**Background**

We build handling equipment to order, one customer at a time. Workshops and foundries need to carry dies, castings and steelwork between bays that no single crane serves. They need a flat-decked powered cart that runs on rails set in the floor. We expect to build about 60 of this size a year. It is a middle-priced product, and owners will maintain it themselves with parts from ordinary trade suppliers.

**Goals**

- Carry 30 t at 20 m/min along 50 m of track. Allow a factor of 1.2 for setting down and uneven standing.
- Take the load spread evenly, or on a 1 m square base at the middle of the deck.
- Offer a deck of at least 4 x 2 m.
- Make up to 150 trips a day with no pause for charging.
- Be driven by an operator at a distance, with a wired fallback. It warns before it moves.
- Stop within 0.5 m when the operator lets go or power fails, and stop by itself at the track's ends. Simple trip parts may be fixed to the floor there.
- Have emergency stops on the cart that work in every control mode.
- Let owners change motor, brake lining, gearbox and switchgear with the cart on its rails and no pit.

**Constraints**

- Rails: P38, heads 68 mm wide, 1,435 mm between inner faces, slope up to 1 %. Beside each head is a flange groove 40 mm deep below the rail top.
- Supply: a fused 380 V three-phase point in the floor at one end. An open groove runs midway between the rails.
- Overall: at most 5 x 2.5 m, deck top at most 750 mm above the rails, at least 40 mm clear beneath.
- The hall crane that sets the cart on the track lifts 8 t.
- Indoors, among scale and grinding dust.

# The design

**What 30 t asks of wheels and motor**

I allow 6.5 t for the cart. With the factor on the payload, each wheel carries (30 x 1.2 + 6.5) x 9.81 / 4 = 104 kN. For traction I take 36.5 t, or 358 kN. Dirty rails may cost 1.5 % in drag and the slope 1 %, so the cart needs 9.0 kN. At 20 m/min that is 3.0 kW at the rails and 3.3 kW at the motor with 90 % efficiency. A 3 kW motor falls short, so I take 4 kW.

**Power over 50 m**

A battery is possible. On level track, 5.4 kN over 50 m, 150 times, is 11 kWh a day, or about 16 kWh with losses. That is some two-thirds of a tonne of lead-acid cells, plus charging pauses and replacements. Feeding low voltage through the running rails would mean insulating rails already set in the floor. A cable from the floor point, laid in the groove, needs neither. I choose 55 m of 4 x 4 mm² rubber cable on a reel. At 9 A it drops about 4 V.

**Getting depth under a low deck**

If the girders stood on top of the wheels, the 750 mm limit would leave them about 270 mm of depth. I let two box girders straddle the wheels instead. They are 528 mm deep and the deck comes out at 650 mm. Each has a 40 x 180 top flange, two 20 mm webs and a 15 x 320 bottom flange. With half the factored payload at mid-span, the moment is 177 kN x 3.33 m / 4 = 147 kN m. That gives 37 MPa and a sag of 0.6 mm. Strength alone would allow a lighter girder. I accept the weight, which the crane can lift, but the stiffness has a price at the reel.

Between the girders run five cross beams at 405 mm pitch, each a pair of channels closed into a box. Four are 320 mm deep. If the two nearest the middle carry the 1 m base alone, one takes 79 % of it. Even with that load drawn in to mid-span, it sees 96 MPa. The first is 140 mm deep, so that the reel cable passes under it.

The deck is 12 mm plate with two lift-out hatches. Their 90 x 20 ribs carry their share of an even load at 38 MPa. They are not for a casting on small feet.

**Wheels without boring a 4.5 m frame**

Wheel bearings bored into the girders would need a mill that takes the whole frame. I use ductile iron corner boxes, two to a wheel, bolted under a shelf and against an upright seat. Key plates take the side thrust. They are welded last from one jig, and shims of 1.5 to 6.5 mm bring all four wheels to bear.

The wheel is 450 mm in diameter because of the final gear. That gear has a tip radius of 174 mm, so with 40 mm clear beneath it the wheel must be at least 428 mm. The flanges measure 1,426 mm over their roots, which leaves 9 mm of play in the gauge. Contact stress on 56 mm of flat, worn rail head is about 550 MPa, but about 1,550 on a new P38 head, crowned to 300 mm, so I want a hard tread: cast 42CrMo4, quenched and tempered to 330 HB. At 240 wheels and 480 boxes a year, patterns for sand casting are justified. The C45 axle bends between 22216 roller bearings 229 mm apart and sees about 110 MPa at the keyway, or about 125 in a driven axle at a start.

**One motor for two wheels**

A geared motor at each driven wheel would need two brakes that always release together. I use one motor with a line shaft to both sides. The motor gives 27.7 N m. A 31.5:1 crane reducer and 18:56 open gears make 98:1, so the wheels turn at 14.1 rpm and the cart runs at 19.9 m/min. The two wheels get 27.7 x 98 x 0.9 = 2,440 N m, or 10.8 kN against the 9.0 needed. Taking the last 3.1:1 outside the reducer keeps its output near 785 N m, and so keeps the reducer small. The price is open gears to grease.

A start gives 2.2 times rated torque. Shared evenly, each pinion then takes 863 N m and pushes with 16 kN along the teeth. Tooth root stress is about 145 MPa. The line couplings are rated at 1,800 N m. The overhung pinion puts 17 x 219 / 144 = 26 kN on its outer block, whose static rating is 127 kN. A single strut under the blocks would let the pinion tilt out of mesh, so each pair stands on a closed stool tied to the girder's web.

The motor has a conical rotor. Its field pulls the rotor in and lifts the brake, and loss of power sets it. That needs no brake wiring, but it needs a splined shaft that slides 4 mm. To stop in 0.5 m down the slope takes 7.6 kN, or about 18 N m at the motor. The rotor's own inertia and the delay before the brake sets come on top.

**Keeping the cable tight**

The cable is laid in the groove and picked up again, never dragged, so a light pull is enough. A torque motor on the reel would need its own feed and switching. I drive the reel by chain from an idle wheel instead. Sprockets of 48 and 25 teeth give 27.0 rpm, against 24.3 for the bare drum. Sixteen magnets drag a hysteresis ring on the drum and slip at an estimated 25 N m. A pawl frees them when the cable pays out, and a spring-loaded shoe then holds the drum back. A grooved sheave slides 100 mm each way to follow the cable. There is no level winder, so the 470 mm cheeks are sized for a random lay.

**Controls and wiring**

Bought switchgear sits in a folded steel box under the near hatch. A radio handset is the normal control and a plug-in pendant the fallback. The beacon sounds for 2 s before the motor starts. All five wired stop buttons lie in one chain ahead of the mode selector. The cable to the far corner's button goes by way of the one in the left skirt. A roller-lever switch meets ramps at the track's ends. Five of the cables run in clips along the right girder, and all of these but the motor's go on through grommets in its webs.

**Building and servicing**

Plates are laser-cut, and bars and channels are sawn. At 60 frames a year, jigs pay and press tools do not. The girders are welded first, then joined by beams and drive bed, then decked. Wheel units go in from below. Pinion shafts and reducer go down through the far hatch. The shafts' blocks are shimmed to line up with the reducer, all are dowelled, and the motor follows. The reel goes in through the near hatch. The motor comes out alone on four bolts.

**Check against the brief**

- Payload: met by calculation in girders and cross beams, both evenly spread and on the 1 m base, with 96 MPa at most against a yield of 235. Not shown for wheels and axles: fatigue of the tread, and of the axle at its keyed press fit, must be worked out before release. A load test follows.
- Speed and slope: met, with 10.8 kN for 9.0. The cart runs at 19.9 m/min at the motor's full load. At 9.0 kN the motor slips less, which gives about 20.2.
- Travel: met if the floor point lies at the near end of the parked cart. About 2.5 m of cable then stays on the drum at the far end.
- Trips: no charging, but the motor's heating over 150 trips a day is to be tested. At 2.5 minutes each they run it for 6.25 hours, a duty its maker must confirm.
- Deck and overall size: met. The deck is 4.5 x 2.2 m at 650 mm, and the cart is about 4.50 x 2.22 m over its knobs, within 5 x 2.5 m.
- Clearance: met, 50 mm under wheel seats, drive bed, sheave and limit lever. Only the cable and the wheels hang lower.
- Mass: met, 6.5 t against the crane's 8 t. The lifting eyes lie under the skirts, so four edge guards for the slings come with the cart.
- Stopping in 0.5 m, and at the track's ends: to be tested, once inertia and delay are in the sum and the motor's order states a brake torque to suit.
- Remote and wired control, warning, and stops in both modes: met. With only the button round its far corner, the left side would have none along its 4.5 m. So the left skirt has one near its other end, and nowhere on that side is a button more than about 2.3 m away.
- Service on the rails: met for motor, brake, gearbox and switchgear. Wheels, sheave and cable rollers need the cart lifted.
- Spares: bearings, seals, chain and switchgear are trade stock. For the hysteresis ring, the splined motor and the reducer with a splined input to match, a supplier has still to be found.
- Dust: lip seals, a magnet shroud and gasketed collector covers are fitted. Open gears and chain still need guards, and the control box's lid a gasket. To be tested.
- Cost: not costed.

The weakest point is the reel drive. I estimate that about 2 mm of track twist unloads its wheel on an empty cart. The reel then stops winding and nothing notices, so the rails must be kept truer than that. Buyers have yet to be asked if theirs are; if not, the reel needs a drive that doesn't hang on one wheel's grip. For release the cart also needs a slack-cable switch that stops travel toward the floor point before it can roll over a loop of live cable. An empty cart may also slip its driven wheels for a moment at a start. There is no obstacle sensor or buffer, so the operator must keep the track in view. That is not enough with 36.5 t moving: before release each end needs a sensor that stops the cart short of anyone on the track, and that works in foundry dust. Both needs are missed so far. For the switch I have to find where a feeler can tell a slack cable from its normal sag, while the sheave slides 100 mm each way. For the sensors I have to choose a kind by trial in dust, and set their reach beyond the measured stopping distance. The model does not yet include these sensors, the slack-cable switch, the guards for gears and chain, the lid's gasket or the four edge guards.

design.py (build123d, millimetres) builds the pieces and their assembly, and ends with product, the parts list, where each made piece names the folder of its shop programs. Part 1 of 5:

FILE: design.py
"""Rail transfer cart, 30 t, 380 V with cable reel. x across the rails, y along them, z up from the floor."""

import math

from build123d import *


# Deck
RAIL_Z = 20  # the P38 rails of the site stand this far above the floor
LENGTH, WIDTH, HEIGHT, DECK_T = 4500, 2200, 650, 12
UNDER_Z = RAIL_Z + HEIGHT - DECK_T
HATCH_END_Y, HATCH_GAP, LEDGE = 2060, 2, 25
NEAR_HATCH_W, NEAR_SEAM_Y = 920, -960
FAR_HATCH_W, FAR_SEAM_Y = 780, 790
NEAR_HATCH_L, FAR_HATCH_L = HATCH_END_Y + NEAR_SEAM_Y, HATCH_END_Y - FAR_SEAM_Y
MID_DECK_L = (FAR_SEAM_Y - NEAR_SEAM_Y) / 2  # two butt-welded plates, for the size of the laser table
HATCH_RIBS, HATCH_RIB_H, HATCH_RIB_T, HATCH_RIB_PITCH, HATCH_RIB_GAP = 4, 90, 20, 300, 5
HATCH_HOLES = [(0, -HATCH_RIB_PITCH), (0, HATCH_RIB_PITCH)]  # M12 for lifting eyes to DIN 580, plugged flush

# Skirts and end plates
PLATE_T, HEAVY_T = 15, 20
SKIRT_H, SKIRT_T, OVERHANG = 175, 12, 10
SKIRT_X = WIDTH / 2 - OVERHANG - SKIRT_T
END_Y = LENGTH / 2 - 14 - PLATE_T
LOBE_H, LOBE_XS = 295, (502, 604, 922, 1020)
RATING_L, RATING_H, RATING_T, RATING_Y = 220, 145, 1, 1165
RATING_HOLES = [(u * (RATING_L / 2 - 8), v * (RATING_H / 2 - 8)) for u in (-1, 1) for v in (-1, 1)]

# Wheels: flanges 1426 over their roots, for standard gauge 1435
WHEEL_D, WHEEL_W, FLANGE_H, FLANGE_T, FLANGE_LEAN, ROOT_R = 450, 130, 20, 20, 3, 4
RIM_IN_D, WHEEL_HUB_D, WHEEL_WEB_T = 378, 160, 46
KEYWAY_R = 0.6  # DIN 6885, in the corners of the wheel's keyway
WHEEL_X, AXLE_Y, AXLE_Z = 755, 1665, RAIL_Z + WHEEL_D / 2

# Box girders
BOX_W, TOP_T, FOOT_W, WHEEL_SLOT, SHELF_FORK = 180, 40, 320, 150, 300
WEB_Z0, WEB_Z1 = RAIL_Z + 125, UNDER_Z - TOP_T
GUSSET_Y, KNEE_Y, KNEE_FLAT, KNEE_ANGLE, KNEE_R, KNEE_NOTCH = 1338, 1350, 130, 20, 25, 100
SEAT_OFF, SEAT_Z0 = 135, RAIL_Z + 50
SEAT_Y = AXLE_Y - SEAT_OFF - HEAVY_T
SHELF_Z = AXLE_Z + SEAT_OFF + HEAVY_T
RAMP_L = (SEAT_Y - KNEE_Y) / math.cos(math.radians(KNEE_ANGLE))
SEAT_RIB_T, SEAT_RIB_ZS = 12, (RAIL_Z + 136, RAIL_Z + 236)
WEB_OUT_X, WEB_IN_X = WHEEL_X + BOX_W / 2, WHEEL_X - BOX_W / 2
LIFT_X, LIFT_Z, LIFT_D, LIFT_RING_D = 978, RAIL_Z + 430, 50, 90

# Beams and ribs under the deck
BEAM_H, DEEP_BEAM_H, SHALLOW_BEAM_H, BEAM_FLANGE, BEAM_WALL = 180, 320, 140, 90, 12  # the reel cable passes under the shallow one
BEAM_PITCH = (FAR_SEAM_Y - NEAR_SEAM_Y + 2 * LEDGE - 2 * BEAM_FLANGE) / 4
BEAM_YS = [NEAR_SEAM_Y - LEDGE + BEAM_FLANGE + k * BEAM_PITCH for k in range(5)]
BAY_YS = [y + BEAM_PITCH / 2 for y in BEAM_YS[:-1]]
BAY_L = BEAM_PITCH - 2 * BEAM_FLANGE
BEAM_Z = UNDER_Z - BEAM_H
RIB_YS = [-1900, *BEAM_YS, 1030, 1900]
DIAPHRAGM_YS = [-1200, *BEAM_YS, 1200]

# Cradle
CRADLE_W, CRADLE_Y0, CRADLE_Y1, CRADLE_T, CRADLE_Z = 950, -2160, -930, 10, RAIL_Z + 88
POST_W, POST_DEPTH, POST_T, POST_X, POST_YS = 170, 90, 8, 357, (-2073, -975)  # H section welded from flats
POST_H, REAR_POST_H, REAR_POST_X = BEAM_Z - CRADLE_Z, UNDER_Z - SHALLOW_BEAM_H - CRADLE_Z, 330
BEACON_X, BEACON_Y, BEACON_Z = -440, -2173, RAIL_Z + 480
BEACON_D, BEACON_BASE_H, BEACON_LENS_H, BEACON_PCD, BEACON_PLATE_T = 94, 84, 90, 60, 5
HANDSET_X, HANDSET_Y, HANDSET_TURN = 968, 385, -40
HANDSET_L, HANDSET_W, HANDSET_H, HANDSET_LAYER = 156, 50, 46, 17

# Axles and bearing boxes; lengths run from the middle of the wheel
SEAT_D, SEAT_FIT, COLLAR_D, JOURNAL_FIT = 85, 0.08, 95, 0.02  # pressed wheel and gear seats, m6 journals
BEARING_D, BEARING_OD, BEARING_W, BEARING_AT = 80, 140, 33, 98  # 22216 to ISO 15
AXLE_END = BEARING_AT + BEARING_W - 1
STUB_D, STUB_SEAL_OD, STUB_SEAL_W, GEAR_SEAT_D, GEAR_AT = 75, 95, 10, 70, 180
SEAL_OD, SEAL_W, SEAL_WALL = 120, 12, 10  # DIN 3760
HOUSING_R, HOUSING_W, HOUSING_AT = 90, 82, 71
FOOT_OFF, FOOT_T, FOOT_L, FOOT_CORNER = 125, 45, 140, 30
POCKET_AT, POCKET_D, POCKET_DEPTH, POCKET_DRAFT, SPOT_D, SPOT_DEPTH = 78, 44, 29, 8, 42, 1.5
KEY_PLATE_W, KEY_PLATE_T, KEY_PLATE_END, KEY_PLATE_PLAY = 60, 16, 30, 0.3
SEAT_SHIM_T, SEAT_HOLE = 4, 25  # shims of 1.5 to 6.5 set each box's height and skew, and the wide holes let it follow
GROOVE_OFF = SEAT_OFF - KEY_PLATE_T - SEAT_SHIM_T
WEB_BEVEL = 6  # the end webs are welded through to shelf and seats: flush in the wheel slot, with a fillet of 10.5 outside
WEB_CORNER = (SEAT_Y - AXLE_Y, SHELF_Z - AXLE_Z)
KEY_PLATE_AT, BOLT_AT, EAR_BOLT, CORNER_BOLT = 115, 123, 115, 60  # washers stay 14.5 from the web, and a socket of 42 stays 12
KEY_PLATE_HOLES = [(u * (EAR_BOLT + CORNER_BOLT) / 2, BOLT_AT - KEY_PLATE_AT) for u in (-1, 1)]
SHELF_HOLES = [(u, v * BOLT_AT) for u in (-CORNER_BOLT, EAR_BOLT) for v in (-1, 1)]
COVER_D, COVER_T, COVER_PCD, COVER_BOLTS, COVER_TURN, NIPPLE_TURN = 178, 8, 160, 6, 15, 225
BEARING_FLOAT = 3  # each way, for the welded seats; two rings take it up in the outer box, which locates the axle
SPIGOT_L = HOUSING_AT + HOUSING_W - BEARING_AT - BEARING_W - BEARING_FLOAT - 0.2
SPIGOT_ID, CAP_D, HUB_CAP_D, CAP_T = 126, 90, 48, 10

# Travel drive: 1380 rpm / 31.5 / (56 / 18) = 14.1 rpm, 20 m/min
MODULE, GEAR_TEETH, PINION_TEETH, GEAR_W, PINION_W, BACKLASH = 6, 56, 18, 60, 70, 0.3
FIRST_STAGE, SECOND_STAGE, FIRST_CENTRES, SECOND_CENTRES = 83 / 16, 85 / 14, 100, 150
LINE_Y = AXLE_Y - MODULE * (GEAR_TEETH + PINION_TEETH) / 2
LAY_Y = LINE_Y - SECOND_CENTRES
MOTOR_Y = LAY_Y - FIRST_CENTRES
LINE_D, PINION_SEAT_D, INPUT_D = 55, 50, 45
PINION_FIT = 0.07  # H7/u6: it holds 2000 N m without the key, against 863 at a start
COUPLING_X, COUPLING_L, COUPLING_PCD, COUPLING_FLANGE_T, COUPLING_FIT = 200, 85, 132, 12, 0.0012
BRAKE_STROKE = 4  # to lift the brake the rotor slides toward the reducer, in the splined sleeve that is the reducer's input
SPLINE_TEETH, SPLINE_ROOT_D, MOTOR_SHAFT_D, SPLINE_W, MOTOR_SHAFT_L = 6, 23, 28, 6, 45  # ISO 14
PINION_X = WHEEL_X - GEAR_AT - (GEAR_W + PINION_W) / 2
REDUCER_H, REDUCER_FOOT_T, REDUCER_HALF_W = 160, 20, 108
REDUCER_HOLES = [(x, y) for x in (-95, 95) for y in (-220, 15)]  # ZQ250: 190 x 235
MOTOR_X = 128  # the motor is flanged to the reducer, which leaves 157 between its brake and the girder
MOTOR_FLANGE_D, MOTOR_PCD, MOTOR_SPIGOT_D, MOTOR_SPIGOT_L, MOTOR_FLANGE_T, REDUCER_FLANGE_T = 250, 215, 180, 4, 12, 18  # IEC flange FF215
MOTOR_BODY_L, MOTOR_SKIRT_L, MOTOR_ENTRY, MOTOR_EYE_AT = 290, 40, (150, 32, 170), 176
PILLOW_INSERT, FLANGE_INSERT, SET_SCREW_IN = (70, 88, 30, 52), (54, 70, 19, 30.2), 9  # 22211 unit, UC208: ring, rolling row, back, front
BED_Z, BED_W, BED_Y0, BED_Y1 = AXLE_Z - REDUCER_H, 1000, 1020, 1675
# A start puts 26 kN on the outer block, a fifth of its static rating; the feet are those of ISO 113 size 211
PILLOW_H, PILLOW_BOLTS, PILLOW_SLOT, PILLOW_PITCH, STOOL_X = 70, 210, 6, 144, 398
PILLOW_FOOT_L, PILLOW_FOOT_W, PILLOW_FOOT_T, PILLOW_DOWELS, DOWEL_D, DOWEL_L = 255, 70, 28, [(0, -78), (0, 78)], 10, 50
DRIVE_SHIM_T = 3  # the blocks are lined up to the reducer on shims of 0.5 to 6; all are then reamed and dowelled
REDUCER_DOWELS = [(-100, -84), (100, -84)]
# Each stool is a box between the far hanger and a bracket on the girder, and its top reaches across to the girder's web. At a start
# (16 kN along the teeth, 5.8 across) its welds carry 50 MPa at most, and the pinion moves 0.03 out of mesh
STOOL_L, STOOL_FRONT, STOOL_TIE_W, STOOL_LEG_X = 216, 145, 65, 42
BEARER_Y, HANGER_Y, BED_BAR_H = BED_Y0 + HEAVY_T, BED_Y1 - HEAVY_T, 120
STOOL_BACK = HANGER_Y - HEAVY_T / 2 - LINE_Y
STOOL_Z = AXLE_Z - PILLOW_H - DRIVE_SHIM_T
STOOL_HOLES = [(u * PILLOW_PITCH / 2, v * PILLOW_BOLTS / 2) for u in (-1, 1) for v in (-1, 1)]
STOOL_DOWELS = [(u * PILLOW_PITCH / 2 + x, y) for u in (-1, 1) for x, y in PILLOW_DOWELS]
STOOL_LEG_H = STOOL_Z - HEAVY_T - BED_Z
WHEEL_KEY, GEAR_KEY, LINE_KEY = (22, 14, 9, 110), (20, 12, 7.5, 50), (16, 10, 6, 70)  # DIN 6885: width, height, depth in shaft, length
PINION_KEY, TAKEOFF_KEY = (14, 9, 5.5, 63), (8, 7, 4, 28)

# Cable reel and its chain drive
REEL_Y, REEL_Z = -1225, RAIL_Z + 330
REEL_SHAFT_D, REEL_SHAFT_BORE, REEL_SHAFT_X0, REEL_SHAFT_X1 = 40, 22, -365, 470
WIRE_SLOT_X, WIRE_SLOT_L, WIRE_SLOT_W, LINER_T, KEEPER_T, KEEPER_DEPTH = -179.5, 41, 18, 1.5, 8, 5
SHAFT_SOCKET_L, SOCKET_FLANGE, SOCKET_FLANGE_T, SOCKET_PCD, SOCKET_TAIL = 20, 28, 3, 32, 8  # M23 panel socket with square flange
KEEPER_HOLES = [(-25, 32), (25, 32)]
CABLE_D, TURNS, LAYERS = 16, 13, 4
BARREL_D, BARREL_WALL, DRUM_W, CHEEK_D, CHEEK_T = 245, 6, TURNS * CABLE_D, 470, 12
UNIT_PILOT_D, UNIT_PCD, UNIT_FLANGE_T, UNIT_REACH = 100, 120, 11, 41  # UCFC208
# The first turn starts against the right cheek: the tail curves off it through a lined notch in the barrel, and on through a gland in the left cheek
TAIL_X, TAIL_BEND, TAIL_SWEEP, TAIL_OUT = (DRUM_W - CABLE_D) / 2 - 1, 70, 66, 62
TAIL_CENTRE = (BARREL_D + CABLE_D) / 2 + 1 - TAIL_BEND
TAIL_EXIT = Vector(TAIL_CENTRE, 0) + Vector(TAIL_BEND, TAIL_BEND).rotate(Axis.Z, TAIL_SWEEP)
TAIL_R, TAIL_TURN = TAIL_EXIT.length, -math.degrees(math.atan2(TAIL_EXIT.Y, TAIL_EXIT.X))
ENTRY_L, ENTRY_W, ENTRY_TURN, TRIM_T, TRIM_LIP = 120, 30, TAIL_TURN + 22, 2, 6
CLAMP_AT, CLAMP_OFF, CLAMP_LUG_T, CUSHION_D, U_BOLT_R, U_BOLT_L = 45, 18, 5, 26, 16, 34
COIL_R, SHOW_TURN = BARREL_D / 2 + (LAYERS - 0.5) * CABLE_D, 240
DISC_D, DISC_ID, DISC_T, DISC_PCD = 380, 240, 8, 262
SHROUD_R, SHROUD_T, SHROUD_L = DISC_D / 2 + 2, 3, 27
# 8 pole pairs x 60 kJ/m3 x 332 cm3 under their track / 2 pi = 25 N m, against 6 N m of shoe and brushes: 95 to 145 N of pull
MAGNET_D, MAGNET_T, MAGNET_PCD, MAGNETS, AIR_GAP, MAGNET_RING_ID, MAGNET_STUD_L = 40, 10, 330, 16, 3, 96, 185
SUNK_D = 13.44  # head of ISO 10642 M6
CHEEK_X = DRUM_W / 2 + CHEEK_T
MAGNET_RING_X = CHEEK_X + DISC_T + AIR_GAP + MAGNET_T
HUB_D, HUB_L, HUB_PCD, HUB_SPIGOT_D, HUB_SPIGOT_L = 108, 98, 92, 76, 3
BALL_OD, BALL_W, LONG_SLEEVE, SHORT_SLEEVE, SLEEVE_D = 68, 15, 40, 20, 48  # 6008 to ISO 15
CARRIER_HUB_X = CHEEK_X + UNIT_REACH + LONG_SLEEVE
CARRIER_X = CARRIER_HUB_X + HUB_L
CLUTCH_HUB_X = CARRIER_X + LONG_SLEEVE
SPROCKET_X = CLUTCH_HUB_X + HUB_L
CARRIER_D, CLUTCH_T, STUD_R = 250, 12, 100
RATCHET_TEETH, RATCHET_TIP_R, RATCHET_ROOT_R, RATCHET_TURN = 12, 65, 55, -45
PAWL_R, PAWL_PIN_D, PAWL_HEAD_D, PAWL_POST, CARRIER_POST = 100, 16, 23, (-24, -26.5), (55, 29)
PIN_HEAD_T, PIN_KEY, PIN_KEY_DEPTH, PIN_PILOT_DEPTH = 5, 8, 6, 8  # the pins of pawl and rollers take a hexagon key
CHAIN_PITCH, CHAIN_ROLLER_D, BIG_TEETH, SMALL_TEETH, LINKS, SPROCKET_T = 15.875, 10.16, 48, 25, 94, 8.7  # ISO 606 10A
CHAIN_CENTRES = math.hypot(REEL_Y + AXLE_Y, REEL_Z - AXLE_Z)
CHAIN_TURN = math.degrees(math.atan2(-(REEL_Y + AXLE_Y), REEL_Z - AXLE_Z))
TAKEOFF_D, TAKEOFF_SEAT_D, TAKEOFF_FLANGE_L, TAKEOFF_PCD, TAKEOFF_HUB_L, PILOT_D, PILOT_L = 36, 30, 40, 56, 40, 36, 4
TAKEOFF_L = WHEEL_X - AXLE_END - SPROCKET_X - SPROCKET_T - TAKEOFF_HUB_L
# The collector lies outside the left cheek, under two half covers; lengths run from that cheek
COLLECTOR_D, COLLECTOR_ID, COLLECTOR_L, COLLECTOR_COVER_T, GASKET_T, GASKET_GAP, COVER_ARC = 280, 240, 206, 1.5, 3, 2, 179
BAR_W, BAR_T, BAR_R = 30, 20, 129.5
BAR_HOLES = [(0, -BAR_R), (0, BAR_R)]
COVER_SCREW_TURNS, COVER_SCREW_ZS = (-70, 70), (CHEEK_T / 2, COLLECTOR_L - CHEEK_T / 2)
STAND_XS = (-CHEEK_X - COLLECTOR_L - 12 - PLATE_T / 2, SPROCKET_X + SHORT_SLEEVE + PLATE_T / 2)
STAND_FOOT_L, STAND_FOOT_HOLES, CHAIN_TAKE_UP = 390, [(-38, -165), (-38, 165)], 16
DRAG_R, SHOE_L, DRAG_POST_D, DRAG_POST_L = 175, 26, 30, 118
DRAG_SPRING = (3, 22, 30)  # wire, outside, fitted length
HOOK_R, ANCHOR_H = 2.3, 12.2
PAWL_SPRING = (1, 8, math.dist(CARRIER_POST, (PAWL_R + PAWL_POST[0], PAWL_POST[1])) - 2 * HOOK_R)
RING_AT, RING_D, RING_PITCH, BRUSH_POST_R = 104, 100, 20, 90
RING_TERMINAL_R, RING_TERMINAL_T, RING_TERMINAL_PITCH = 40, 9, 8
BRUSH_POST_L = COLLECTOR_L - CHEEK_T - RING_AT
# The cable comes in between two rollers on the centre line and turns back round a sheave of 7.5 diameters' radius. The sheave
# slides with it along its bar, which gives a lead of 1700. Even from the rim of the cheeks the span clears the cross beam by 22
SHEAVE_D, SHEAVE_ROOT_D, SHEAVE_W, SHEAVE_Y, SHEAVE_Z, SHEAVE_SLIDE = 280, 240, 50, -725, RAIL_Z + 190, 100
SHEAVE_GROOVE = [(SHEAVE_D / 2 + 1, 19), (SHEAVE_ROOT_D / 2, 6, 6), (SHEAVE_ROOT_D / 2, -6, 6), (SHEAVE_D / 2 + 1, -19)]
GUIDE_BAR_D, SHEAVE_BORE, GUIDE_GAP, GUIDE_T = 25, 25.3, SHEAVE_W + 2 * SHEAVE_SLIDE, 10
GUIDE_BARS = [(0, 0), (135, 78), (110, -110)]  # the sheave's, and two that keep a slack cable in its groove
ROLLER_D, ROLLER_ROOT_D, ROLLER_W, ROLLER_OFF, ROLLER_Y, ROLLER_PIN_L = 80, 62, 26, 41, -1900, 22
ROLLER_GROOVE = [(ROLLER_D / 2 + 1, 10.5), (ROLLER_ROOT_D / 2, 4.5, 5), (ROLLER_ROOT_D / 2, -4.5, 5), (ROLLER_D / 2 + 1, -10.5)]
ROLLER_Z = CRADLE_Z - CRADLE_T - 0.5 - ROLLER_W / 2
ROLLER_PAD_L, ROLLER_PAD_W = 130, 40

# Control box
CASE_W, CASE_L, CASE_Y, CASE_T, CASE_R, SKID = 820, 530, -1740, 2, 2, 30
CASE_Z, CASE_H = CRADLE_Z + SKID, 332
LID_H, LID_T, LID_GAP, CLINCH_HOLE = 108, 1.5, 2, 8.7
LID_BAR_L, LID_BAR_W, LID_BAR_T, LID_SCREW_X, HANDLE_X, HANDLE_L, HANDLE_H = 500, 25, 6, 200, 250, 120, 40
LID_BAR_Y = CASE_L / 2 - CASE_T - LID_BAR_W / 2
LID_SCREWS = [(u * LID_SCREW_X, v * LID_BAR_Y) for u in (-1, 1) for v in (-1, 1)]
HANDLE_SCREWS = [(u * HANDLE_X, v * HANDLE_L / 2) for u in (-1, 1) for v in (-1, 1)]
SKID_Y, SKID_BOLT_X = CASE_L / 2 - 19, 300
PANEL_W, PANEL_L, PANEL_T, STANDOFF_H = 790, 460, 3, 16
PANEL_Z = CASE_Z + STANDOFF_H + PANEL_T
PANEL_HOLES = [(x, y) for x in (-380, 380) for y in (-190, 190)]
# Switchgear, placed from the middle of the panel
ROW_Y, STRIP_Y, DUCT_OFF, DUCT_W, DUCT_L, DUCT_X, DUCT_PITCH, DIN_L = 90, -115, 110, 40, 660, 20, 20, 470
DIN_T, DUCT_T, UNIT_BASE_T, DUCT_SCREW_PITCH = 1, 2, 3, 300
DUCTS = [(DUCT_X, ROW_Y - DUCT_OFF), (DUCT_X, ROW_Y + DUCT_OFF)]
DIN_RAILS = [(-95, ROW_Y), (0, STRIP_Y)]
DEVICE_L, TERMINAL_L, TERMINAL_Z = 80, 48, 22
DEVICE_XS = {"QF2": -280, "KV": -240, "KM0": -200, "KM1": -140, "KM2": -80, "FR": -20, "KT1": 20, "KT2": 60, "QF3": 120, "TC": 200, "RX": 320}
STRIP_XS = {"X1": -200, "X5": -160, "PE": -100, "X4": -20, "X6": 40, "X2": 100, "X3": 160, "X0": 200}
DEVICES = {  # piece, width, height, terminals on the far and on the near side
    "KV": ("Voltage relay", 22.5, 75, 3, 2),
    "KM0": ("Contactor", 45, 92, 5, 5), "KM1": ("Reversing contactor", 45, 92, 5, 5), "KM2": ("Reversing contactor", 45, 92, 5, 5),
    "FR": ("Overload relay", 45, 85, 4, 4), "KT1": ("Timer", 22.5, 70, 3, 4), "KT2": ("Timer", 22.5, 70, 3, 4),
    "QF2": ("Primary breaker", 36, 75, 2, 2), "QF3": ("Control breaker", 18, 75, 1, 1),
    "TC": ("Transformer", 56, 90, 2, 3), "RX": ("Radio receiver", 66, 80, 0, 6),
    "X0": ("Supply terminals", 41, 47, 8, 4), "PE": ("Earth bar", 60, 47, 6, 0),
    "X1": ("Beacon terminals", 12.4, 47, 2, 2), "X2": ("Station terminals", 43.4, 47, 7, 7), "X3": ("Motor terminals", 32.8, 47, 4, 4),
    "X4": ("Stop terminals", 12.4, 47, 2, 2), "X5": ("Stop terminals", 12.4, 47, 2, 2), "X6": ("Limit terminals", 31, 47, 5, 5),
}
UNIT_SCREWS = [(x, y) for x in (-42, 42) for y in (-30, 30)]
PANEL_SCREWS = {
    DIN_T: [(x + u * (DIN_L / 2 - 8), y) for x, y in DIN_RAILS for u in (-1, 0, 1)],
    DUCT_T: [(x + u * DUCT_SCREW_PITCH, y) for x, y in DUCTS for u in (-1, 0, 1)],
    UNIT_BASE_T: [(DEVICE_XS[tag] + x, ROW_Y + y) for tag in ("TC", "RX") for x, y in UNIT_SCREWS],
}
EARTH_AT, EARTH_WASHER_T = (-280, -85), 1.6
BOX_EARTH, FRAME_EARTH, DRUM_EARTH = (-260, 70), (-260, -1400), (-85, 30)

# Controls outside the box. Their knobs stand out through both skirts and the far end plate
KNOB_Z, KNOB_HOLE, KNOB_PITCH = 600, 50, 66
SWITCH_BOX, STATION_BOX, STOP_BOX = (140, 110, 110), (150, 76, 80), (80, 80, 60)  # length, height, depth
SWITCH_Y, SWITCH_ENTRY, STATION_Y, NEAR_STOP_Y, FAR_STOP_X = -1220, 45, -1010, -2150, -1000
AERIAL_Y, AERIAL_IN, AERIAL_L, AERIAL_PLATE_T = -1118, 30, 165, 4
LIMIT_Y, LIMIT_Z, LIMIT_DEPTH, LIMIT_FOOT_T, LEVER_L, LEVER_SWING = -1240, 205, 85, 8, 120, 30
LIMIT_HOLES = [(u * 65, v * 30) for u in (-1, 1) for v in (-1, 1)]
SOCKET_L, PENDANT_L, PENDANT_H, PENDANT_BOOT = 16, 240, 52, 50
TRAY_L, TRAY_W, TRAY_H, TRAY_T, TRAY_R, TRAY_Y, TRAY_Z = 760, 220, 70, 3, 8, -500, 200
TRAY_HOLES = [(y, 50) for y in (-300, -100, 100, 300)]

# Ways of the cables
CABLES = {  # diameter; gland, its thread, its side of the box and its place there
    "Beacon": (5.6, "Gland M12", 12, -1, -235), "Left stop": (5.6, "Gland M12", 12, -1, -200), "Near stop": (5.6, "Gland M12", 12, 1, -235),
    "Aerial": (2.8, "Aerial gland", 12, 1, -205), "Limit": (7, "Limit gland", 16, 1, -175), "Station": (8.1, "Gland M16", 16, 1, -140),
    "Motor": (9.6, "Gland M20", 20, 1, -100), "Supply": (11.4, "Supply gland", 20, 1, -60),
}
GLAND_H, GLAND_L, CLIP_REACH, CLIP_T = 200, 22, 18, 2
PORT_D, PORT_Z, END_PORT_Y = 25, 575, 1980
ROW_YS, ROW_PITCH = (-1650, -1420), 35
CLIPS = {name: [(y, PORT_Z - k * ROW_PITCH) for y in ROW_YS] for k, name in enumerate(("Supply", "Aerial", "Station", "Motor", "Limit"))}  # y, z on the right girder
CLIPS["Station"] += [(-1170, 505)]
CLIPS["Motor"] += [(-1130, 400), (-800, 260), (-400, 260), (0, 260), (400, 260), (780, 260), (1060, 385)]
PORTS = {
    "Supply": (SWITCH_Y - SWITCH_ENTRY, PORT_Z), "Feed": (SWITCH_Y + SWITCH_ENTRY, PORT_Z), "Aerial": (AERIAL_Y, PORT_Z), "Station": (STATION_Y, PORT_Z),
    "Limit": (LIMIT_Y, LIMIT_Z + 20),
}
CONDUIT_D, CONDUIT_WALL, CONDUIT_X, CONDUIT_L = 20, 2, 915, 3840
WEB_CLIP_HOLES = [(y, z + CLIP_REACH - AXLE_Z) for row in CLIPS.values() for y, z in row if y > -GUSSET_Y]
END_WEB_CLIP_HOLES = [(-y - AXLE_Y, z + CLIP_REACH - AXLE_Z) for row in CLIPS.values() for y, z in row if y < -GUSSET_Y]
WEB_PORTS = [(y, z - AXLE_Z) for y, z in PORTS.values()]
WEB_STATION_HOLES = [(LIMIT_Y + u, LIMIT_Z + v - AXLE_Z) for u, v in LIMIT_HOLES] + [(TRAY_Y + u, TRAY_Z + v - AXLE_Z) for u, v in TRAY_HOLES]

# Fasteners; screws in tapped holes go in with thread locker
PITCH = {3: 0.5, 4: 0.7, 5: 0.8, 6: 1, 8: 1.25, 10: 1.5, 12: 1.75, 16: 2, 20: 2.5}
CLEAR = {3: 3.4, 4: 4.5, 5: 5.5, 6: 6.6, 8: 9, 10: 11, 12: 13.5, 16: 17.5, 20: 22}
HEXAGON = {4: (7, 2.8, 3.2), 5: (8, 3.5, 4.7), 6: (10, 4, 5.2), 8: (13, 5.3, 6.8), 10: (16, 6.4, 8.4), 12: (18, 7.5, 10.8), 16: (24, 10, 14.8), 20: (30, 12.5, 18)}  # flats, head, nut
LOCK_NUT_H = {4: 5, 5: 6.2, 6: 7, 8: 9.2, 10: 11.4, 20: 24}
WASHER_T = 3
THREAD_L = {3: 8, 6: 12, 8: 18, 10: 24, 12: 28, 16: 31, 20: 32}  # of blind holes
BASE = (Align.CENTER, Align.CENTER, Align.MIN)
TOP = (Align.CENTER, Align.CENTER, Align.MAX)
SIDES = (-1, 1)


# Features that many pieces share


def polar(r, angle):
    return r * math.cos(math.radians(angle)), r * math.sin(math.radians(angle))


def bolt_circle(pcd, count, start=0):
    return [polar(pcd / 2, start + k * 360 / count) for k in range(count)]


HUB_HOLES = bolt_circle(HUB_PCD, 4, 45)
COVER_HOLES = bolt_circle(COVER_PCD, COVER_BOLTS, COVER_TURN)
TAKEOFF_HOLES = bolt_circle(TAKEOFF_PCD, 4, 45)
STUD_HOLES = bolt_circle(2 * STUD_R, 3, 60)
MAGNET_HOLES = bolt_circle(MAGNET_PCD, MAGNETS)
DISC_HOLES = bolt_circle(DISC_PCD, 4, 45)
UNIT_HOLES = bolt_circle(UNIT_PCD, 4, 45)
BEACON_HOLES = bolt_circle(BEACON_PCD, 3, 90)
SOCKET_HOLES = bolt_circle(SOCKET_PCD, 4, 45)
MOTOR_HOLES = bolt_circle(MOTOR_PCD, 4, 45)
COUPLING_HOLES = bolt_circle(COUPLING_PCD, 6)
NIPPLE = Plane((*polar(HOUSING_R + 0.8, NIPPLE_TURN), BEARING_AT - HOUSING_AT + BEARING_W / 2), (0, 0, 1), (*polar(1, NIPPLE_TURN), 0))  # over the bearing's grease groove


def drill_depth(d):
    return THREAD_L[d] + 3 * PITCH[d]


def outline(points, plane=Plane.XY):
    """A closed sketch through (u, v) or (u, v, corner radius)."""
    with BuildSketch() as sketch:
        with BuildLine():
            Polyline(*[p[:2] for p in points], close=True)
        make_face()
        for u, v, r in (p for p in points if len(p) == 3):
            fillet(sketch.vertices().sort_by_distance((u, v, 0))[0], r)
    face = sketch.sketch.face()
    return plane * (face if face.normal_at().Z > 0 else -face)


def spin(points, mode=Mode.ADD):
    """Revolves a half section of (radius, z) about Z."""
    revolve(outline(points, Plane.XZ), Axis.Z, mode=mode)


def holes(points, d, plane=Plane.XY, depth=None):
    with Locations(*[plane.location * Pos(*p) for p in points]):
        Hole(d / 2, depth)


def tapped(points, d, plane):
    """Blind threads in the face that the plane lies on."""
    with Locations(*[plane.location * Pos(*p) for p in points]):
        Cylinder(d / 2, THREAD_L[d], align=TOP, mode=Mode.SUBTRACT)
        Cylinder((d - PITCH[d]) / 2, drill_depth(d), align=TOP, mode=Mode.SUBTRACT)


def underside(z):
    return Plane((0, 0, z), (1, 0, 0), (0, 0, -1))


def keyseat(key, d, z):
    width, height, depth, length = key
    with BuildSketch(Plane.YZ.offset(d / 2 - depth)) as seat:
        with Locations((0, z)):
            SlotOverall(length, width, rotation=90)
    extrude(seat.sketch, height, mode=Mode.SUBTRACT)


def keyway_top(key, d):
    return d / 2 + key[1] - key[2] + 0.3


def keyway(key, d):
    Box(keyway_top(key, d), key[0], 2 * WHEEL_W, align=(Align.MIN, Align.CENTER, Align.CENTER), mode=Mode.SUBTRACT)


def ring_section(bore, d, length, edge=0.5):
    a, b = bore / 2, d / 2
    return [(a + edge, 0), (b - edge, 0), (b, edge), (b, length - edge), (b - edge, length), (a + edge, length), (a, length - edge), (a, edge)]


def flat_bar(w, h, length):
    with BuildPart() as bar:
        Box(w, h, length)
    return bar.part


def channel(height, length):
    with BuildPart() as beam:
        with BuildSketch():
            Rectangle(height, BEAM_FLANGE, align=(Align.CENTER, Align.MIN))
            with Locations((0, BEAM_WALL)):
                Rectangle(height - 2 * BEAM_WALL, BEAM_FLANGE, align=(Align.CENTER, Align.MIN), mode=Mode.SUBTRACT)
        extrude(amount=length / 2, both=True)
    return beam.part


def trough(width, height, t, plane, r=CASE_R):
    """Section of a sheet with both edges folded up."""
    a, b = width / 2, width / 2 - t
    return outline([(-a, height), (-a, 0, r + t), (a, 0, r + t), (a, height), (b, height), (b, t, r), (-b, t, r), (-b, height)], plane)


def pan(width, length, height, t, r=CASE_R):
    """A sheet with four edges folded up and relieved corners."""
    relief = r + t + 0.5
    extrude(trough(width, height, t, Plane.XZ, r), length / 2 - relief, both=True)
    extrude(trough(length, height, t, Plane.YZ, r), width / 2 - relief, both=True)


def rolled(r, t, length, arc=360):
    """A strip rolled about Z, with its middle on +X."""
    revolve(Rot(0, 0, -arc / 2) * outline([(r, 0), (r + t, 0), (r + t, length), (r, length)], Plane.XZ), Axis.Z, arc)


def on_rim(r, angle, z):
    return Plane((*polar(r, angle), z), (0, 0, 1), (*polar(1, angle), 0))


def enclosure_screws(size, at=(0, 0)):
    length, height, _ = size
    return [(at[0] + u * (length / 2 - 10), at[1] + v * (height / 2 - 10)) for u in SIDES for v in SIDES]


# Deck


def end_deck(hatch_w, hatch_l):
    length = hatch_l + LENGTH / 2 - HATCH_END_Y
    with BuildPart() as deck:
        with BuildSketch():
            Rectangle(WIDTH, length)
            with Locations((0, (hatch_l - length) / 2)):
                Rectangle(hatch_w, hatch_l, mode=Mode.SUBTRACT)
        extrude(amount=DECK_T)
    return deck.part


def hatch(width, length):
    with BuildPart() as cover:
        with BuildSketch():
            RectangleRounded(width - 2 * HATCH_GAP, length - 2 * HATCH_GAP, 3)
        extrude(amount=DECK_T)
        holes(HATCH_HOLES, 12)
    return cover.part


def make_near_deck():
    return end_deck(NEAR_HATCH_W, NEAR_HATCH_L)


def make_far_deck():
    return end_deck(FAR_HATCH_W, FAR_HATCH_L)


def make_middle_deck():
    with BuildPart() as deck:
        Box(WIDTH, MID_DECK_L, DECK_T, align=BASE)
    return deck.part


def make_near_hatch():
    return hatch(NEAR_HATCH_W, NEAR_HATCH_L)


def make_far_hatch():
    return hatch(FAR_HATCH_W, FAR_HATCH_L)


def make_near_hatch_rib():
    return flat_bar(HATCH_RIB_H, HATCH_RIB_T, NEAR_HATCH_W - 2 * (LEDGE + HATCH_RIB_GAP))


def make_far_hatch_rib():
    return flat_bar(HATCH_RIB_H, HATCH_RIB_T, FAR_HATCH_W - 2 * (LEDGE + HATCH_RIB_GAP))


def end_plate_outline():
    inner_top, inner, outer, outer_top = LOBE_XS
    half = [(inner_top, -SKIRT_H), (inner, -LOBE_H), (outer, -LOBE_H), (outer_top, -SKIRT_H), (SKIRT_X, -SKIRT_H), (SKIRT_X, 0)]
    return outline(half + [(-x, z) for x, z in reversed(half)])


def make_end_plate():
    with BuildPart() as plate:
        extrude(end_plate_outline(), PLATE_T / 2, both=True)
    return plate.part


def make_far_end_plate():
    """It carries a stop button at its left corner"""
    stop = (FAR_STOP_X, KNOB_Z - UNDER_Z)
    with BuildPart() as plate:
        extrude(end_plate_outline(), PLATE_T / 2, both=True)
        holes([stop], KNOB_HOLE)
        holes(enclosure_screws(STOP_BOX, stop), CLEAR[6])
    return plate.part


def skirt_holes():
    """For the knobs, and for the screws of the boxes behind them"""
    up = KNOB_Z - UNDER_Z + SKIRT_H / 2
    knobs = [(up, y) for y in (NEAR_STOP_Y, SWITCH_Y, STATION_Y - KNOB_PITCH / 2, STATION_Y + KNOB_PITCH / 2)]
    screws = [(v, u) for size, y in ((STOP_BOX, NEAR_STOP_Y), (SWITCH_BOX, SWITCH_Y), (STATION_BOX, STATION_Y)) for u, v in enclosure_screws(size, (y, up))]
    return {KNOB_HOLE: knobs, CLEAR[6]: screws}


def make_right_skirt():
    with BuildPart() as skirt:
        Box(SKIRT_H, SKIRT_T, LENGTH - 2 * OVERHANG)
        for d, points in skirt_holes().items():
            holes(points, d, Plane.XZ)
    return skirt.part


def make_left_skirt():
    """It carries a stop button near the end that the far corner's button leaves bare"""
    stop = (KNOB_Z - UNDER_Z + SKIRT_H / 2, NEAR_STOP_Y)
    with BuildPart() as skirt:
        Box(SKIRT_H, SKIRT_T, LENGTH - 2 * OVERHANG)
        holes([(v, RATING_Y + u) for u, v in RATING_HOLES], 4, Plane.XZ)
        holes([stop], KNOB_HOLE, Plane.XZ)
        holes(enclosure_screws(STOP_BOX, stop), CLEAR[6], Plane.XZ)
    return skirt.part


def make_rating_plate():
    with BuildPart() as plate:
        with BuildSketch():
            RectangleRounded(RATING_L, RATING_H, 4)
        extrude(amount=RATING_T)
        holes(RATING_HOLES, CLEAR[4])
    return plate.part


# Box girders


def make_top_flange():
    return flat_bar(TOP_T, BOX_W, 2 * END_Y)


def make_bottom_flange():
    return flat_bar(PLATE_T, FOOT_W, 2 * (KNEE_Y - KNEE_FLAT))


def make_flange_knee():
    """The end of the bottom flange, bent down to the wheel seats and notched for the wheel."""
    tip, down = Vector(polar(RAMP_L, -KNEE_ANGLE)), Vector(polar(PLATE_T, -90 - KNEE_ANGLE))
    inside = -PLATE_T * math.tan(math.radians(KNEE_ANGLE / 2))
    section = [(-KNEE_FLAT, 0), (0, 0, KNEE_R + PLATE_T), (tip.X, tip.Y), ((tip + down).X, (tip + down).Y), (inside, -PLATE_T, KNEE_R), (-KNEE_FLAT, -PLATE_T)]
    with BuildPart() as knee:
        extrude(outline(section, Plane.XZ), FOOT_W / 2, both=True)
        with Locations(Rot(0, KNEE_ANGLE, 0) * Pos(RAMP_L, 0, 0)):
            Box(2 * (RAMP_L - KNEE_NOTCH), WHEEL_SLOT, 3 * PLATE_T, mode=Mode.SUBTRACT)
    return knee.part


def web_plate():
    with Locations((0, (WEB_Z0 + WEB_Z1) / 2 - AXLE_Z)):
        Box(2 * GUSSET_Y, WEB_Z1 - WEB_Z0, HEAVY_T)


def make_girder_web():
    with BuildPart() as web:
        web_plate()
    return web.part


def make_clip_web():
    """The right girder's inner web carries the cable clips."""
    with BuildPart() as web:
        web_plate()
        holes(WEB_PORTS, PORT_D)
        holes(WEB_CLIP_HOLES, 6)
    return web.part


def make_station_web():
    """The right girder's outer web carries the limit switch and the pendant's tray, under the operator's station."""
    with BuildPart() as web:
        web_plate()
        holes(WEB_PORTS, PORT_D)
        holes(WEB_STATION_HOLES, 6)
    return web.part


def end_web_plate():
    ramp_z = WEB_Z0 - RAMP_L * math.sin(math.radians(KNEE_ANGLE))
    corners = [(GUSSET_Y, WEB_Z1), (GUSSET_Y, WEB_Z0), (KNEE_Y, WEB_Z0, KNEE_R + PLATE_T), (SEAT_Y, ramp_z), (SEAT_Y, SHELF_Z), (END_Y, SHELF_Z), (END_Y, WEB_Z1)]
    plate = extrude(outline([(y - AXLE_Y, z - AXLE_Z, *r) for y, z, *r in corners], Plane.XY.offset(-PLATE_T / 2)), PLATE_T)
    chamfer([e for e in plate.edges().filter_by(Plane.XY) if e.distance_to((*WEB_CORNER, 0)) < PLATE_T], WEB_BEVEL)
    holes([(END_PORT_Y - AXLE_Y, PORT_Z - AXLE_Z)], PORT_D)


def make_end_web():
    with BuildPart() as web:
        end_web_plate()
    return web.part


def make_clip_end_web():
    with BuildPart() as web:
        end_web_plate()
        holes(END_WEB_CLIP_HOLES, 6)
    return web.part


def make_diaphragm():
    return flat_bar(BOX_W - 2 * HEAVY_T, HEAVY_T, WEB_Z1 - WEB_Z0)


def make_wheel_shelf():
    """The flange over the bearing boxes, forked round the wheel."""
    start, end = SEAT_Y - AXLE_Y, END_Y - AXLE_Y
    half = [(end, FOOT_W / 2), (start, FOOT_W / 2), (start, WHEEL_SLOT / 2), (SHELF_FORK, WHEEL_SLOT / 2, 10)]
    with BuildPart() as shelf:
        extrude(outline(half + [(u, -v, *r) for u, v, *r in reversed(half)]), HEAVY_T)
        holes(SHELF_HOLES, SEAT_HOLE)
    return shelf.part


def make_seat_plate():
    inner, outer, bottom = WHEEL_SLOT / 2 - BOLT_AT, FOOT_W / 2 - BOLT_AT, SEAT_Z0 - AXLE_Z
    with BuildPart() as seat:
        extrude(outline([(inner, bottom), (outer, bottom), (outer, SEAT_OFF), (inner, SEAT_OFF)]), HEAVY_T / 2, both=True)
        holes([(0, CORNER_BOLT)], SEAT_HOLE)
        holes([(0, -EAR_BOLT)], 20)  # tapped: there is no room for a nut between rib and knee
    return seat.part


def make_key_plate():
    """It enters the groove in a bearing box's foot and takes the side thrust."""
    span = EAR_BOLT + CORNER_BOLT
    with BuildPart() as plate:
        Box(span + 2 * KEY_PLATE_END, KEY_PLATE_W, KEY_PLATE_T, align=BASE)
        chamfer(plate.edges().filter_by(Axis.X).group_by(Axis.Z)[-1], 1)
        holes(KEY_PLATE_HOLES, SEAT_HOLE)
    return plate.part


def make_seat_shim():
    span = EAR_BOLT + CORNER_BOLT
    with BuildPart() as shim:
        Box(span + 2 * KEY_PLATE_END, KEY_PLATE_W - 2, SEAT_SHIM_T, align=BASE)
        holes(KEY_PLATE_HOLES, SEAT_HOLE)
    return shim.part


def make_outer_seat_rib():
    return flat_bar(SEAT_RIB_T, (FOOT_W - BOX_W) / 2, SEAT_Y - GUSSET_Y - PLATE_T / 2)


def make_inner_seat_rib():
    leg = (FOOT_W - BOX_W) / 2
    with BuildPart() as rib:
        extrude(outline([(0, 0), (120, 0), (120, 15), (15, leg), (0, leg)]), SEAT_RIB_T / 2, both=True)
    return rib.part


# Beams and ribs


def outrigger_outline(foot_z):
    reach, foot = SKIRT_X - WEB_OUT_X, (FOOT_W - BOX_W) / 2
    return outline([(0, 0), (0, foot_z - UNDER_Z), (foot, foot_z - UNDER_Z), (reach, -SKIRT_H), (reach, 0)])


def conduit_hole():
    """The conduit lies on the bottom of it"""
    holes([(CONDUIT_X - WEB_OUT_X, PORT_Z + 0.5 - UNDER_Z)], CONDUIT_D + 1)


def make_gusset():
    with BuildPart() as gusset:
        extrude(outrigger_outline(WEB_Z0), PLATE_T / 2, both=True)
        holes([(LIFT_X - WEB_OUT_X, LIFT_Z - UNDER_Z)], LIFT_D)
        conduit_hole()
    return gusset.part


def make_lifting_ring():
    with BuildPart() as ring:  # doubler behind the lifting hole
        Cylinder(LIFT_RING_D / 2, PLATE_T)
        Hole(LIFT_D / 2)
    return ring.part


def make_outrigger_rib():
    with BuildPart() as rib:
        extrude(outrigger_outline(SHELF_Z), PLATE_T / 2, both=True)
        conduit_hole()
    return rib.part


def make_conduit():
    with BuildPart() as tube:
        Cylinder(CONDUIT_D / 2, CONDUIT_L)
        Hole(CONDUIT_D / 2 - CONDUIT_WALL)
    return tube.part


def make_aerial_bracket():
    with BuildPart() as bracket:
        extrude(outline([(AERIAL_IN, -20), (AERIAL_IN, 20), (-20, 20, 10), (-20, -20, 10)]), AERIAL_PLATE_T)
        Hole(12.5 / 2)
    return bracket.part


def make_cross_channel():
    return channel(BEAM_H, 2 * WEB_IN_X)


def make_shallow_cross_channel():
    return channel(SHALLOW_BEAM_H, 2 * WEB_IN_X)


def make_deep_cross_channel():
    return channel(DEEP_BEAM_H, 2 * WEB_IN_X)


def make_near_long_beam():
    return channel(BEAM_H, NEAR_HATCH_L - 2 * LEDGE)


def make_far_long_beam():
    return channel(BEAM_H, FAR_HATCH_L - 2 * LEDGE)


def make_bay_long_beam():
    return channel(BEAM_H, BAY_L)


def make_centre_rib():
    return flat_bar(BEAM_H, HEAVY_T, BAY_L)


# Cradle and drive bed


def stand_bolts():
    return [(x + side * u, REEL_Y + v) for side, x in zip(SIDES, STAND_XS) for u, v in STAND_FOOT_HOLES]


def skid_bolts():
    return [(u * SKID_BOLT_X, v * SKID_Y) for v in SIDES for u in SIDES]


def cradle_holes():
    middle = (CRADLE_Y0 + CRADLE_Y1) / 2
    return [(x, y - middle) for x, y in stand_bolts()] + [(x, CASE_Y + y - middle) for x, y in skid_bolts()]


def cradle_earth_hole():
    return FRAME_EARTH[0], FRAME_EARTH[1] - (CRADLE_Y0 + CRADLE_Y1) / 2


def roller_holes():
    return [(side * ROLLER_OFF, ROLLER_Y - (CRADLE_Y0 + CRADLE_Y1) / 2) for side in SIDES]


def make_cradle_floor():
    with BuildPart() as floor:
        Box(CRADLE_W, CRADLE_Y1 - CRADLE_Y0, CRADLE_T, align=TOP)
        holes(cradle_holes(), 10)
        holes([cradle_earth_hole()], 6)
        holes(roller_holes(), 10.2)
    return floor.part


def make_post_web():
    return flat_bar(POST_W - 2 * POST_T, POST_T, POST_H)


def make_post_flange():
    return flat_bar(POST_T, POST_DEPTH, POST_H)


def make_rear_post_web():
    return flat_bar(POST_W - 2 * POST_T, POST_T, REAR_POST_H)


def make_rear_post_flange():
    return flat_bar(POST_T, POST_DEPTH, REAR_POST_H)


def make_beacon_bracket():
    with BuildPart() as bracket:
        Box(110, 2 * (END_Y + BEACON_Y), BEACON_PLATE_T, align=BASE)
        holes(BEACON_HOLES, CLEAR[5])
        Hole(10)
    return bracket.part


def make_drive_bed():
    with BuildPart() as bed:
        with BuildSketch():
            with Locations((0, (BED_Y0 + BED_Y1) / 2 - LINE_Y)):
                RectangleRounded(BED_W, BED_Y1 - BED_Y0, 20)
        extrude(amount=-PLATE_T)
        holes(REDUCER_HOLES, 16)
        holes(REDUCER_DOWELS, DOWEL_D - 0.02)
    return bed.part

def make_bed_hanger():
    outer, height, bar = FAR_HATCH_W / 2 - LEDGE + BEAM_FLANGE, BEAM_Z - BED_Z, BED_BAR_H
    half = [(outer, 0), (outer, height), (outer - BEAM_FLANGE, height), (outer - bar - 30, bar, 50)]
    with BuildPart() as hanger:
        extrude(outline(half + [(-u, v, *r) for u, v, *r in reversed(half)]), HEAVY_T / 2, both=True)
    return hanger.part


def make_stool_leg():
    with BuildPart() as leg:
        Box(STOOL_FRONT + STOOL_BACK, STOOL_LEG_H, HEAVY_T)
    return leg.part


def girder_end(height):
    """The end of a plate on the bed, notched to lie on a girder's bottom flange and against its web."""
    toe, top = WHEEL_X - FOOT_W / 2, WEB_Z0 - BED_Z
    return [(toe, 0), (toe, top), (WEB_IN_X - PLATE_T, top), (WEB_IN_X, top + PLATE_T), (WEB_IN_X, height)]


def make_bed_bearer():
    """It carries the front of the bed from girder to girder, low enough for the motor to pass over it"""
    half = girder_end(BED_BAR_H)
    with BuildPart() as bearer:
        extrude(outline(half + [(-u, v) for u, v in reversed(half)]), HEAVY_T / 2, both=True)
    return bearer.part


def make_stool_bracket():
    """It takes the tooth force from a stool's front to the girder"""
    inner, height = STOOL_X - STOOL_L / 2, STOOL_Z - BED_Z + PLATE_T
    with BuildPart() as bracket:
        extrude(outline([(inner, 0), *girder_end(height), (inner, height)]), HEAVY_T / 2, both=True)
    return bracket.part


def make_stool_top():
    """Its end at the girder is bevelled, which clears the fillet on the bottom flange"""
    half, web, hanger = STOOL_L / 2, WEB_IN_X - STOOL_X, FAR_HATCH_W / 2 - LEDGE + BEAM_FLANGE - STOOL_X
    corners = [(-half, -STOOL_FRONT), (web, -STOOL_FRONT), (web, STOOL_TIE_W - STOOL_FRONT), (half, 40, 40), (half, STOOL_FRONT, 20), (hanger, STOOL_BACK), (-half, STOOL_BACK)]
    with BuildPart() as top:
        extrude(outline(corners), HEAVY_T / 2, both=True)
        chamfer(top.edges().filter_by(Axis.Y).group_by(Axis.X)[-1], WEB_BEVEL)
        holes(STOOL_HOLES, 16)
        holes(STOOL_DOWELS, DOWEL_D - 0.02)
    return top.part


def make_block_shim():
    with BuildPart() as shim:
        Box(PILLOW_FOOT_W, PILLOW_FOOT_L, DRIVE_SHIM_T, align=BASE)
        holes([(0, side * PILLOW_BOLTS / 2) for side in SIDES], CLEAR[16])
        holes(PILLOW_DOWELS, DOWEL_D + PILLOW_SLOT + 2)
    return shim.part


# Wheel units


def tread_section():
    """From the back of the flange over the tread to the outer face."""
    r, half = WHEEL_D / 2, WHEEL_W / 2
    tip = r + FLANGE_H
    return [(tip - 3, -half), (tip, 3 - half), (tip, FLANGE_T - half, 6), (r, FLANGE_T + FLANGE_LEAN - half, ROOT_R), (r, half - 3), (r - 3, half)]


def dish_section(side, stock=0):
    """The cast hollow between rim and hub."""
    face, web = side * (WHEEL_W / 2 + stock), side * WHEEL_WEB_T / 2
    slope = 0.2
    lean = slope * (WHEEL_W - WHEEL_WEB_T) / 2
    return [(RIM_IN_D / 2 + slope * stock, face), (RIM_IN_D / 2 - lean, web, 20), (WHEEL_HUB_D / 2 + lean, web, 20), (WHEEL_HUB_D / 2 - slope * stock, face)]


def make_wheel():
    bore, half = SEAT_D / 2, WHEEL_W / 2
    with BuildPart() as wheel:
        spin([*tread_section(), *dish_section(1), (bore + 1, half), (bore, half - 1), (bore, 1 - half), (bore + 1, -half), *dish_section(-1)[::-1]])
        with BuildSketch() as slot:
            RectangleRounded(keyway_top(WHEEL_KEY, SEAT_D), WHEEL_KEY[0], KEYWAY_R, align=(Align.MIN, Align.CENTER))
        extrude(slot.sketch, half, both=True, mode=Mode.SUBTRACT)
    return wheel.part


def axle_section():
    """From the inner journal over collar and wheel seat to the outer end."""
    journal, seat, collar, half = (BEARING_D + JOURNAL_FIT) / 2, (SEAT_D + SEAT_FIT) / 2, COLLAR_D / 2, WHEEL_W / 2
    return [(journal, -BEARING_AT), (collar - 1, -BEARING_AT), (collar, 3 - BEARING_AT), (collar, -half), (seat, -half), (seat, half - 4), (seat - 1, half - 1),
            (journal, half - 1), (journal, AXLE_END - 2), (journal - 1, AXLE_END), (0, AXLE_END)]


def idle_axle_section():
    journal = (BEARING_D + JOURNAL_FIT) / 2
    return [(0, -AXLE_END), (journal - 1, -AXLE_END), (journal, 2 - AXLE_END), *axle_section()]


def driven_axle_section():
    journal, stub, seat, end = (BEARING_D + JOURNAL_FIT) / 2, STUB_D / 2, (GEAR_SEAT_D + SEAT_FIT) / 2, 1 - GEAR_AT - GEAR_W
    return [(0, end), (seat - 1, end), (seat, end + 3), (seat, -GEAR_AT), (stub - 0.5, -GEAR_AT), (stub, 2 - GEAR_AT), (stub, -AXLE_END),
            (journal - 1, -AXLE_END), (journal, 2 - AXLE_END), *axle_section()]


def make_idle_axle():
    with BuildPart() as axle:
        spin(idle_axle_section())
        keyseat(WHEEL_KEY, SEAT_D, 0)
        tapped([(0, 0)], 16, Plane.XY.offset(AXLE_END))
        tapped(TAKEOFF_HOLES, 8, underside(-AXLE_END))
        holes([(0, 0)], PILOT_D, underside(-AXLE_END), PILOT_L + 1)
    return axle.part


def make_driven_axle():
    with BuildPart() as axle:
        spin(driven_axle_section())
        keyseat(WHEEL_KEY, SEAT_D, 0)
        keyseat(GEAR_KEY, GEAR_SEAT_D, -GEAR_AT - GEAR_W / 2)
        tapped([(0, 0)], 16, Plane.XY.offset(AXLE_END))
        tapped([(0, 0)], 16, underside(1 - GEAR_AT - GEAR_W))
    return axle.part


def wheel_spacer_section():
    return ring_section(BEARING_D + 0.2, COLLAR_D, BEARING_AT - WHEEL_W / 2, 1)


def make_wheel_spacer():
    with BuildPart() as spacer:
        spin(wheel_spacer_section())
    return spacer.part


def end_cap(d, bolt):
    """It draws a hub or bearing against its shoulder; the shaft ends short of it. Its bolt is locked, at 60 N m at most."""
    with BuildPart() as cap:
        Cylinder(d / 2, CAP_T, align=BASE)
        Hole(CLEAR[bolt] / 2)
    return cap.part


def make_shaft_cap():
    return end_cap(CAP_D, 16)


def make_hub_cap():
    return end_cap(HUB_CAP_D, 12)


def housing_outline(stock=0):
    """A barrel with two feet at a right angle."""
    face, ear, r = FOOT_OFF + stock, FOOT_OFF - FOOT_T, HOUSING_R
    half = [(ear, -r, 6), (ear, -FOOT_L, 6), (face, -FOOT_L), (face, FOOT_OFF - FOOT_CORNER - stock)]
    return outline([(-r, -r, r), *half, *[(v, u, *c) for u, v, *c in reversed(half)]])


def housing_bore():
    """From the open face inward: bearing seat, seal seat, and the gap round the axle."""
    seat, seal, gap, floor = BEARING_OD / 2 + 0.01, SEAL_OD / 2, COLLAR_D / 2 + 1.5, BEARING_AT - HOUSING_AT - BEARING_FLOAT
    return [(seat + 1, HOUSING_W), (seat, HOUSING_W - 1), (seat, floor), (seal + 1, floor), (seal, floor - 2), (seal, SEAL_WALL), (gap, SEAL_WALL), (gap, 0)]


def corner_pocket(stock=0):
    """Keeps the corner between the feet thin enough to cast"""
    mouth = POCKET_D / 2 + (POCKET_DEPTH + stock) * math.tan(math.radians(POCKET_DRAFT))
    at = Pos(POCKET_AT, POCKET_AT)
    section = outline([(0, -stock), (mouth, -stock), (POCKET_D / 2, POCKET_DEPTH, 5), (0, POCKET_DEPTH)], Plane.XZ)
    revolve(at * section, Axis(at.position, (0, 0, 1)), mode=Mode.SUBTRACT)


def make_bearing_box():
    middle = BOLT_AT - HOUSING_AT
    with BuildPart() as box:
        extrude(housing_outline(), HOUSING_W)
        corner_pocket()
        spin([(0, HOUSING_W), *housing_bore(), (0, 0)], Mode.SUBTRACT)
        for foot in (Plane((GROOVE_OFF, 0, middle), (0, 1, 0), (1, 0, 0)), Plane((0, GROOVE_OFF, middle), (1, 0, 0), (0, 1, 0))):
            with Locations(Pos(0, 0, KEY_PLATE_AT - BOLT_AT) * foot.location):
                Box(3 * FOOT_L, KEY_PLATE_W + KEY_PLATE_PLAY, KEY_PLATE_T, align=BASE, mode=Mode.SUBTRACT)
            holes([(-EAR_BOLT, 0)], SEAT_HOLE, foot, FOOT_T)
            holes([(-EAR_BOLT, 0)], SPOT_D, foot.offset(FOOT_OFF - FOOT_T - GROOVE_OFF), SPOT_DEPTH)
            tapped([(CORNER_BOLT, 0)], 20, foot)
        tapped(COVER_HOLES, 8, Plane.XY.offset(HOUSING_W))
        tapped([(0, 0)], 6, NIPPLE)
        holes([(0, 0)], 6 - PITCH[6], NIPPLE, HOUSING_R - SEAL_OD / 2)
    return box.part


def make_locating_ring():
    with BuildPart() as ring:
        Cylinder(BEARING_OD / 2 - 0.25, BEARING_FLOAT, align=BASE)
        Hole(SPIGOT_ID / 2)
    return ring.part


def cover_outside():
    spigot, r = BEARING_OD / 2 - 0.05, COVER_D / 2
    return [(spigot - 1, -SPIGOT_L), (spigot, 1 - SPIGOT_L), (spigot, 0), (r, 0), (r, COVER_T - 1.5), (r - 1.5, COVER_T)]


def blind_cover_section():
    return [*cover_outside(), (0, COVER_T), (0, 0), (SPIGOT_ID / 2, 0), (SPIGOT_ID / 2, -SPIGOT_L)]


def seal_cover_section():
    seal, gap, floor = STUB_SEAL_OD / 2, STUB_D / 2 + 1.5, COVER_T - STUB_SEAL_W
    return [*cover_outside(), (seal + 0.5, COVER_T), (seal, COVER_T - 1), (seal, floor), (gap, floor), (gap, floor - 3), (SPIGOT_ID / 2, floor - 3), (SPIGOT_ID / 2, -SPIGOT_L)]


def cover(section):
    with BuildPart() as lid:
        spin(section)
        holes(COVER_HOLES, CLEAR[8])
    return lid.part


def make_blind_cover():
    return cover(blind_cover_section())


def make_seal_cover():
    return cover(seal_cover_section())


# Open gears and pinion shafts


def gear_outline(teeth):
    """Involute teeth of 20 degrees, the first on +X."""
    pitch_r = MODULE * teeth / 2
    base_r, root_r, tip_r = pitch_r * math.cos(math.radians(20)), pitch_r - 1.25 * MODULE, pitch_r + MODULE

    def involute(r):
        pressure = math.acos(min(base_r / r, 1))
        return math.tan(pressure) - pressure

    def half(r):
        return math.degrees((math.pi * MODULE / 2 - BACKLASH) / (2 * pitch_r) + involute(pitch_r) - involute(r))

    start = max(base_r, root_r)
    radii = [start + (tip_r + 0.5 - start) * (k / 6) ** 1.5 for k in range(7)]
    with BuildSketch() as sketch:
        with BuildLine():
            for at in (k * 360 / teeth for k in range(teeth)):
                for side in SIDES:
                    Spline(*[polar(r, at + side * half(r)) for r in radii])
                    if root_r < start:
                        Line(polar(root_r, at + side * half(start)), polar(start, at + side * half(start)))
                Line(*[polar(radii[-1], at + side * half(radii[-1])) for side in SIDES])
                ThreePointArc(polar(root_r, at + half(start)), polar(root_r, at + 180 / teeth), polar(root_r, at + 360 / teeth - half(start)))
        make_face()
        if root_r < start:
            fillet([v for v in sketch.vertices() if math.hypot(v.X, v.Y) < root_r + 0.1], MODULE / 2)
    return sketch.sketch


def gear_section(teeth, bore, width):
    return ring_section(bore, MODULE * (teeth + 2), width, 1)


def spur_gear(teeth, bore, width, key):
    with BuildPart() as gear:
        spin(gear_section(teeth, bore, width))
        extrude(gear_outline(teeth), 2 * width, both=True, mode=Mode.INTERSECT)
        keyway(key, bore)
    return gear.part
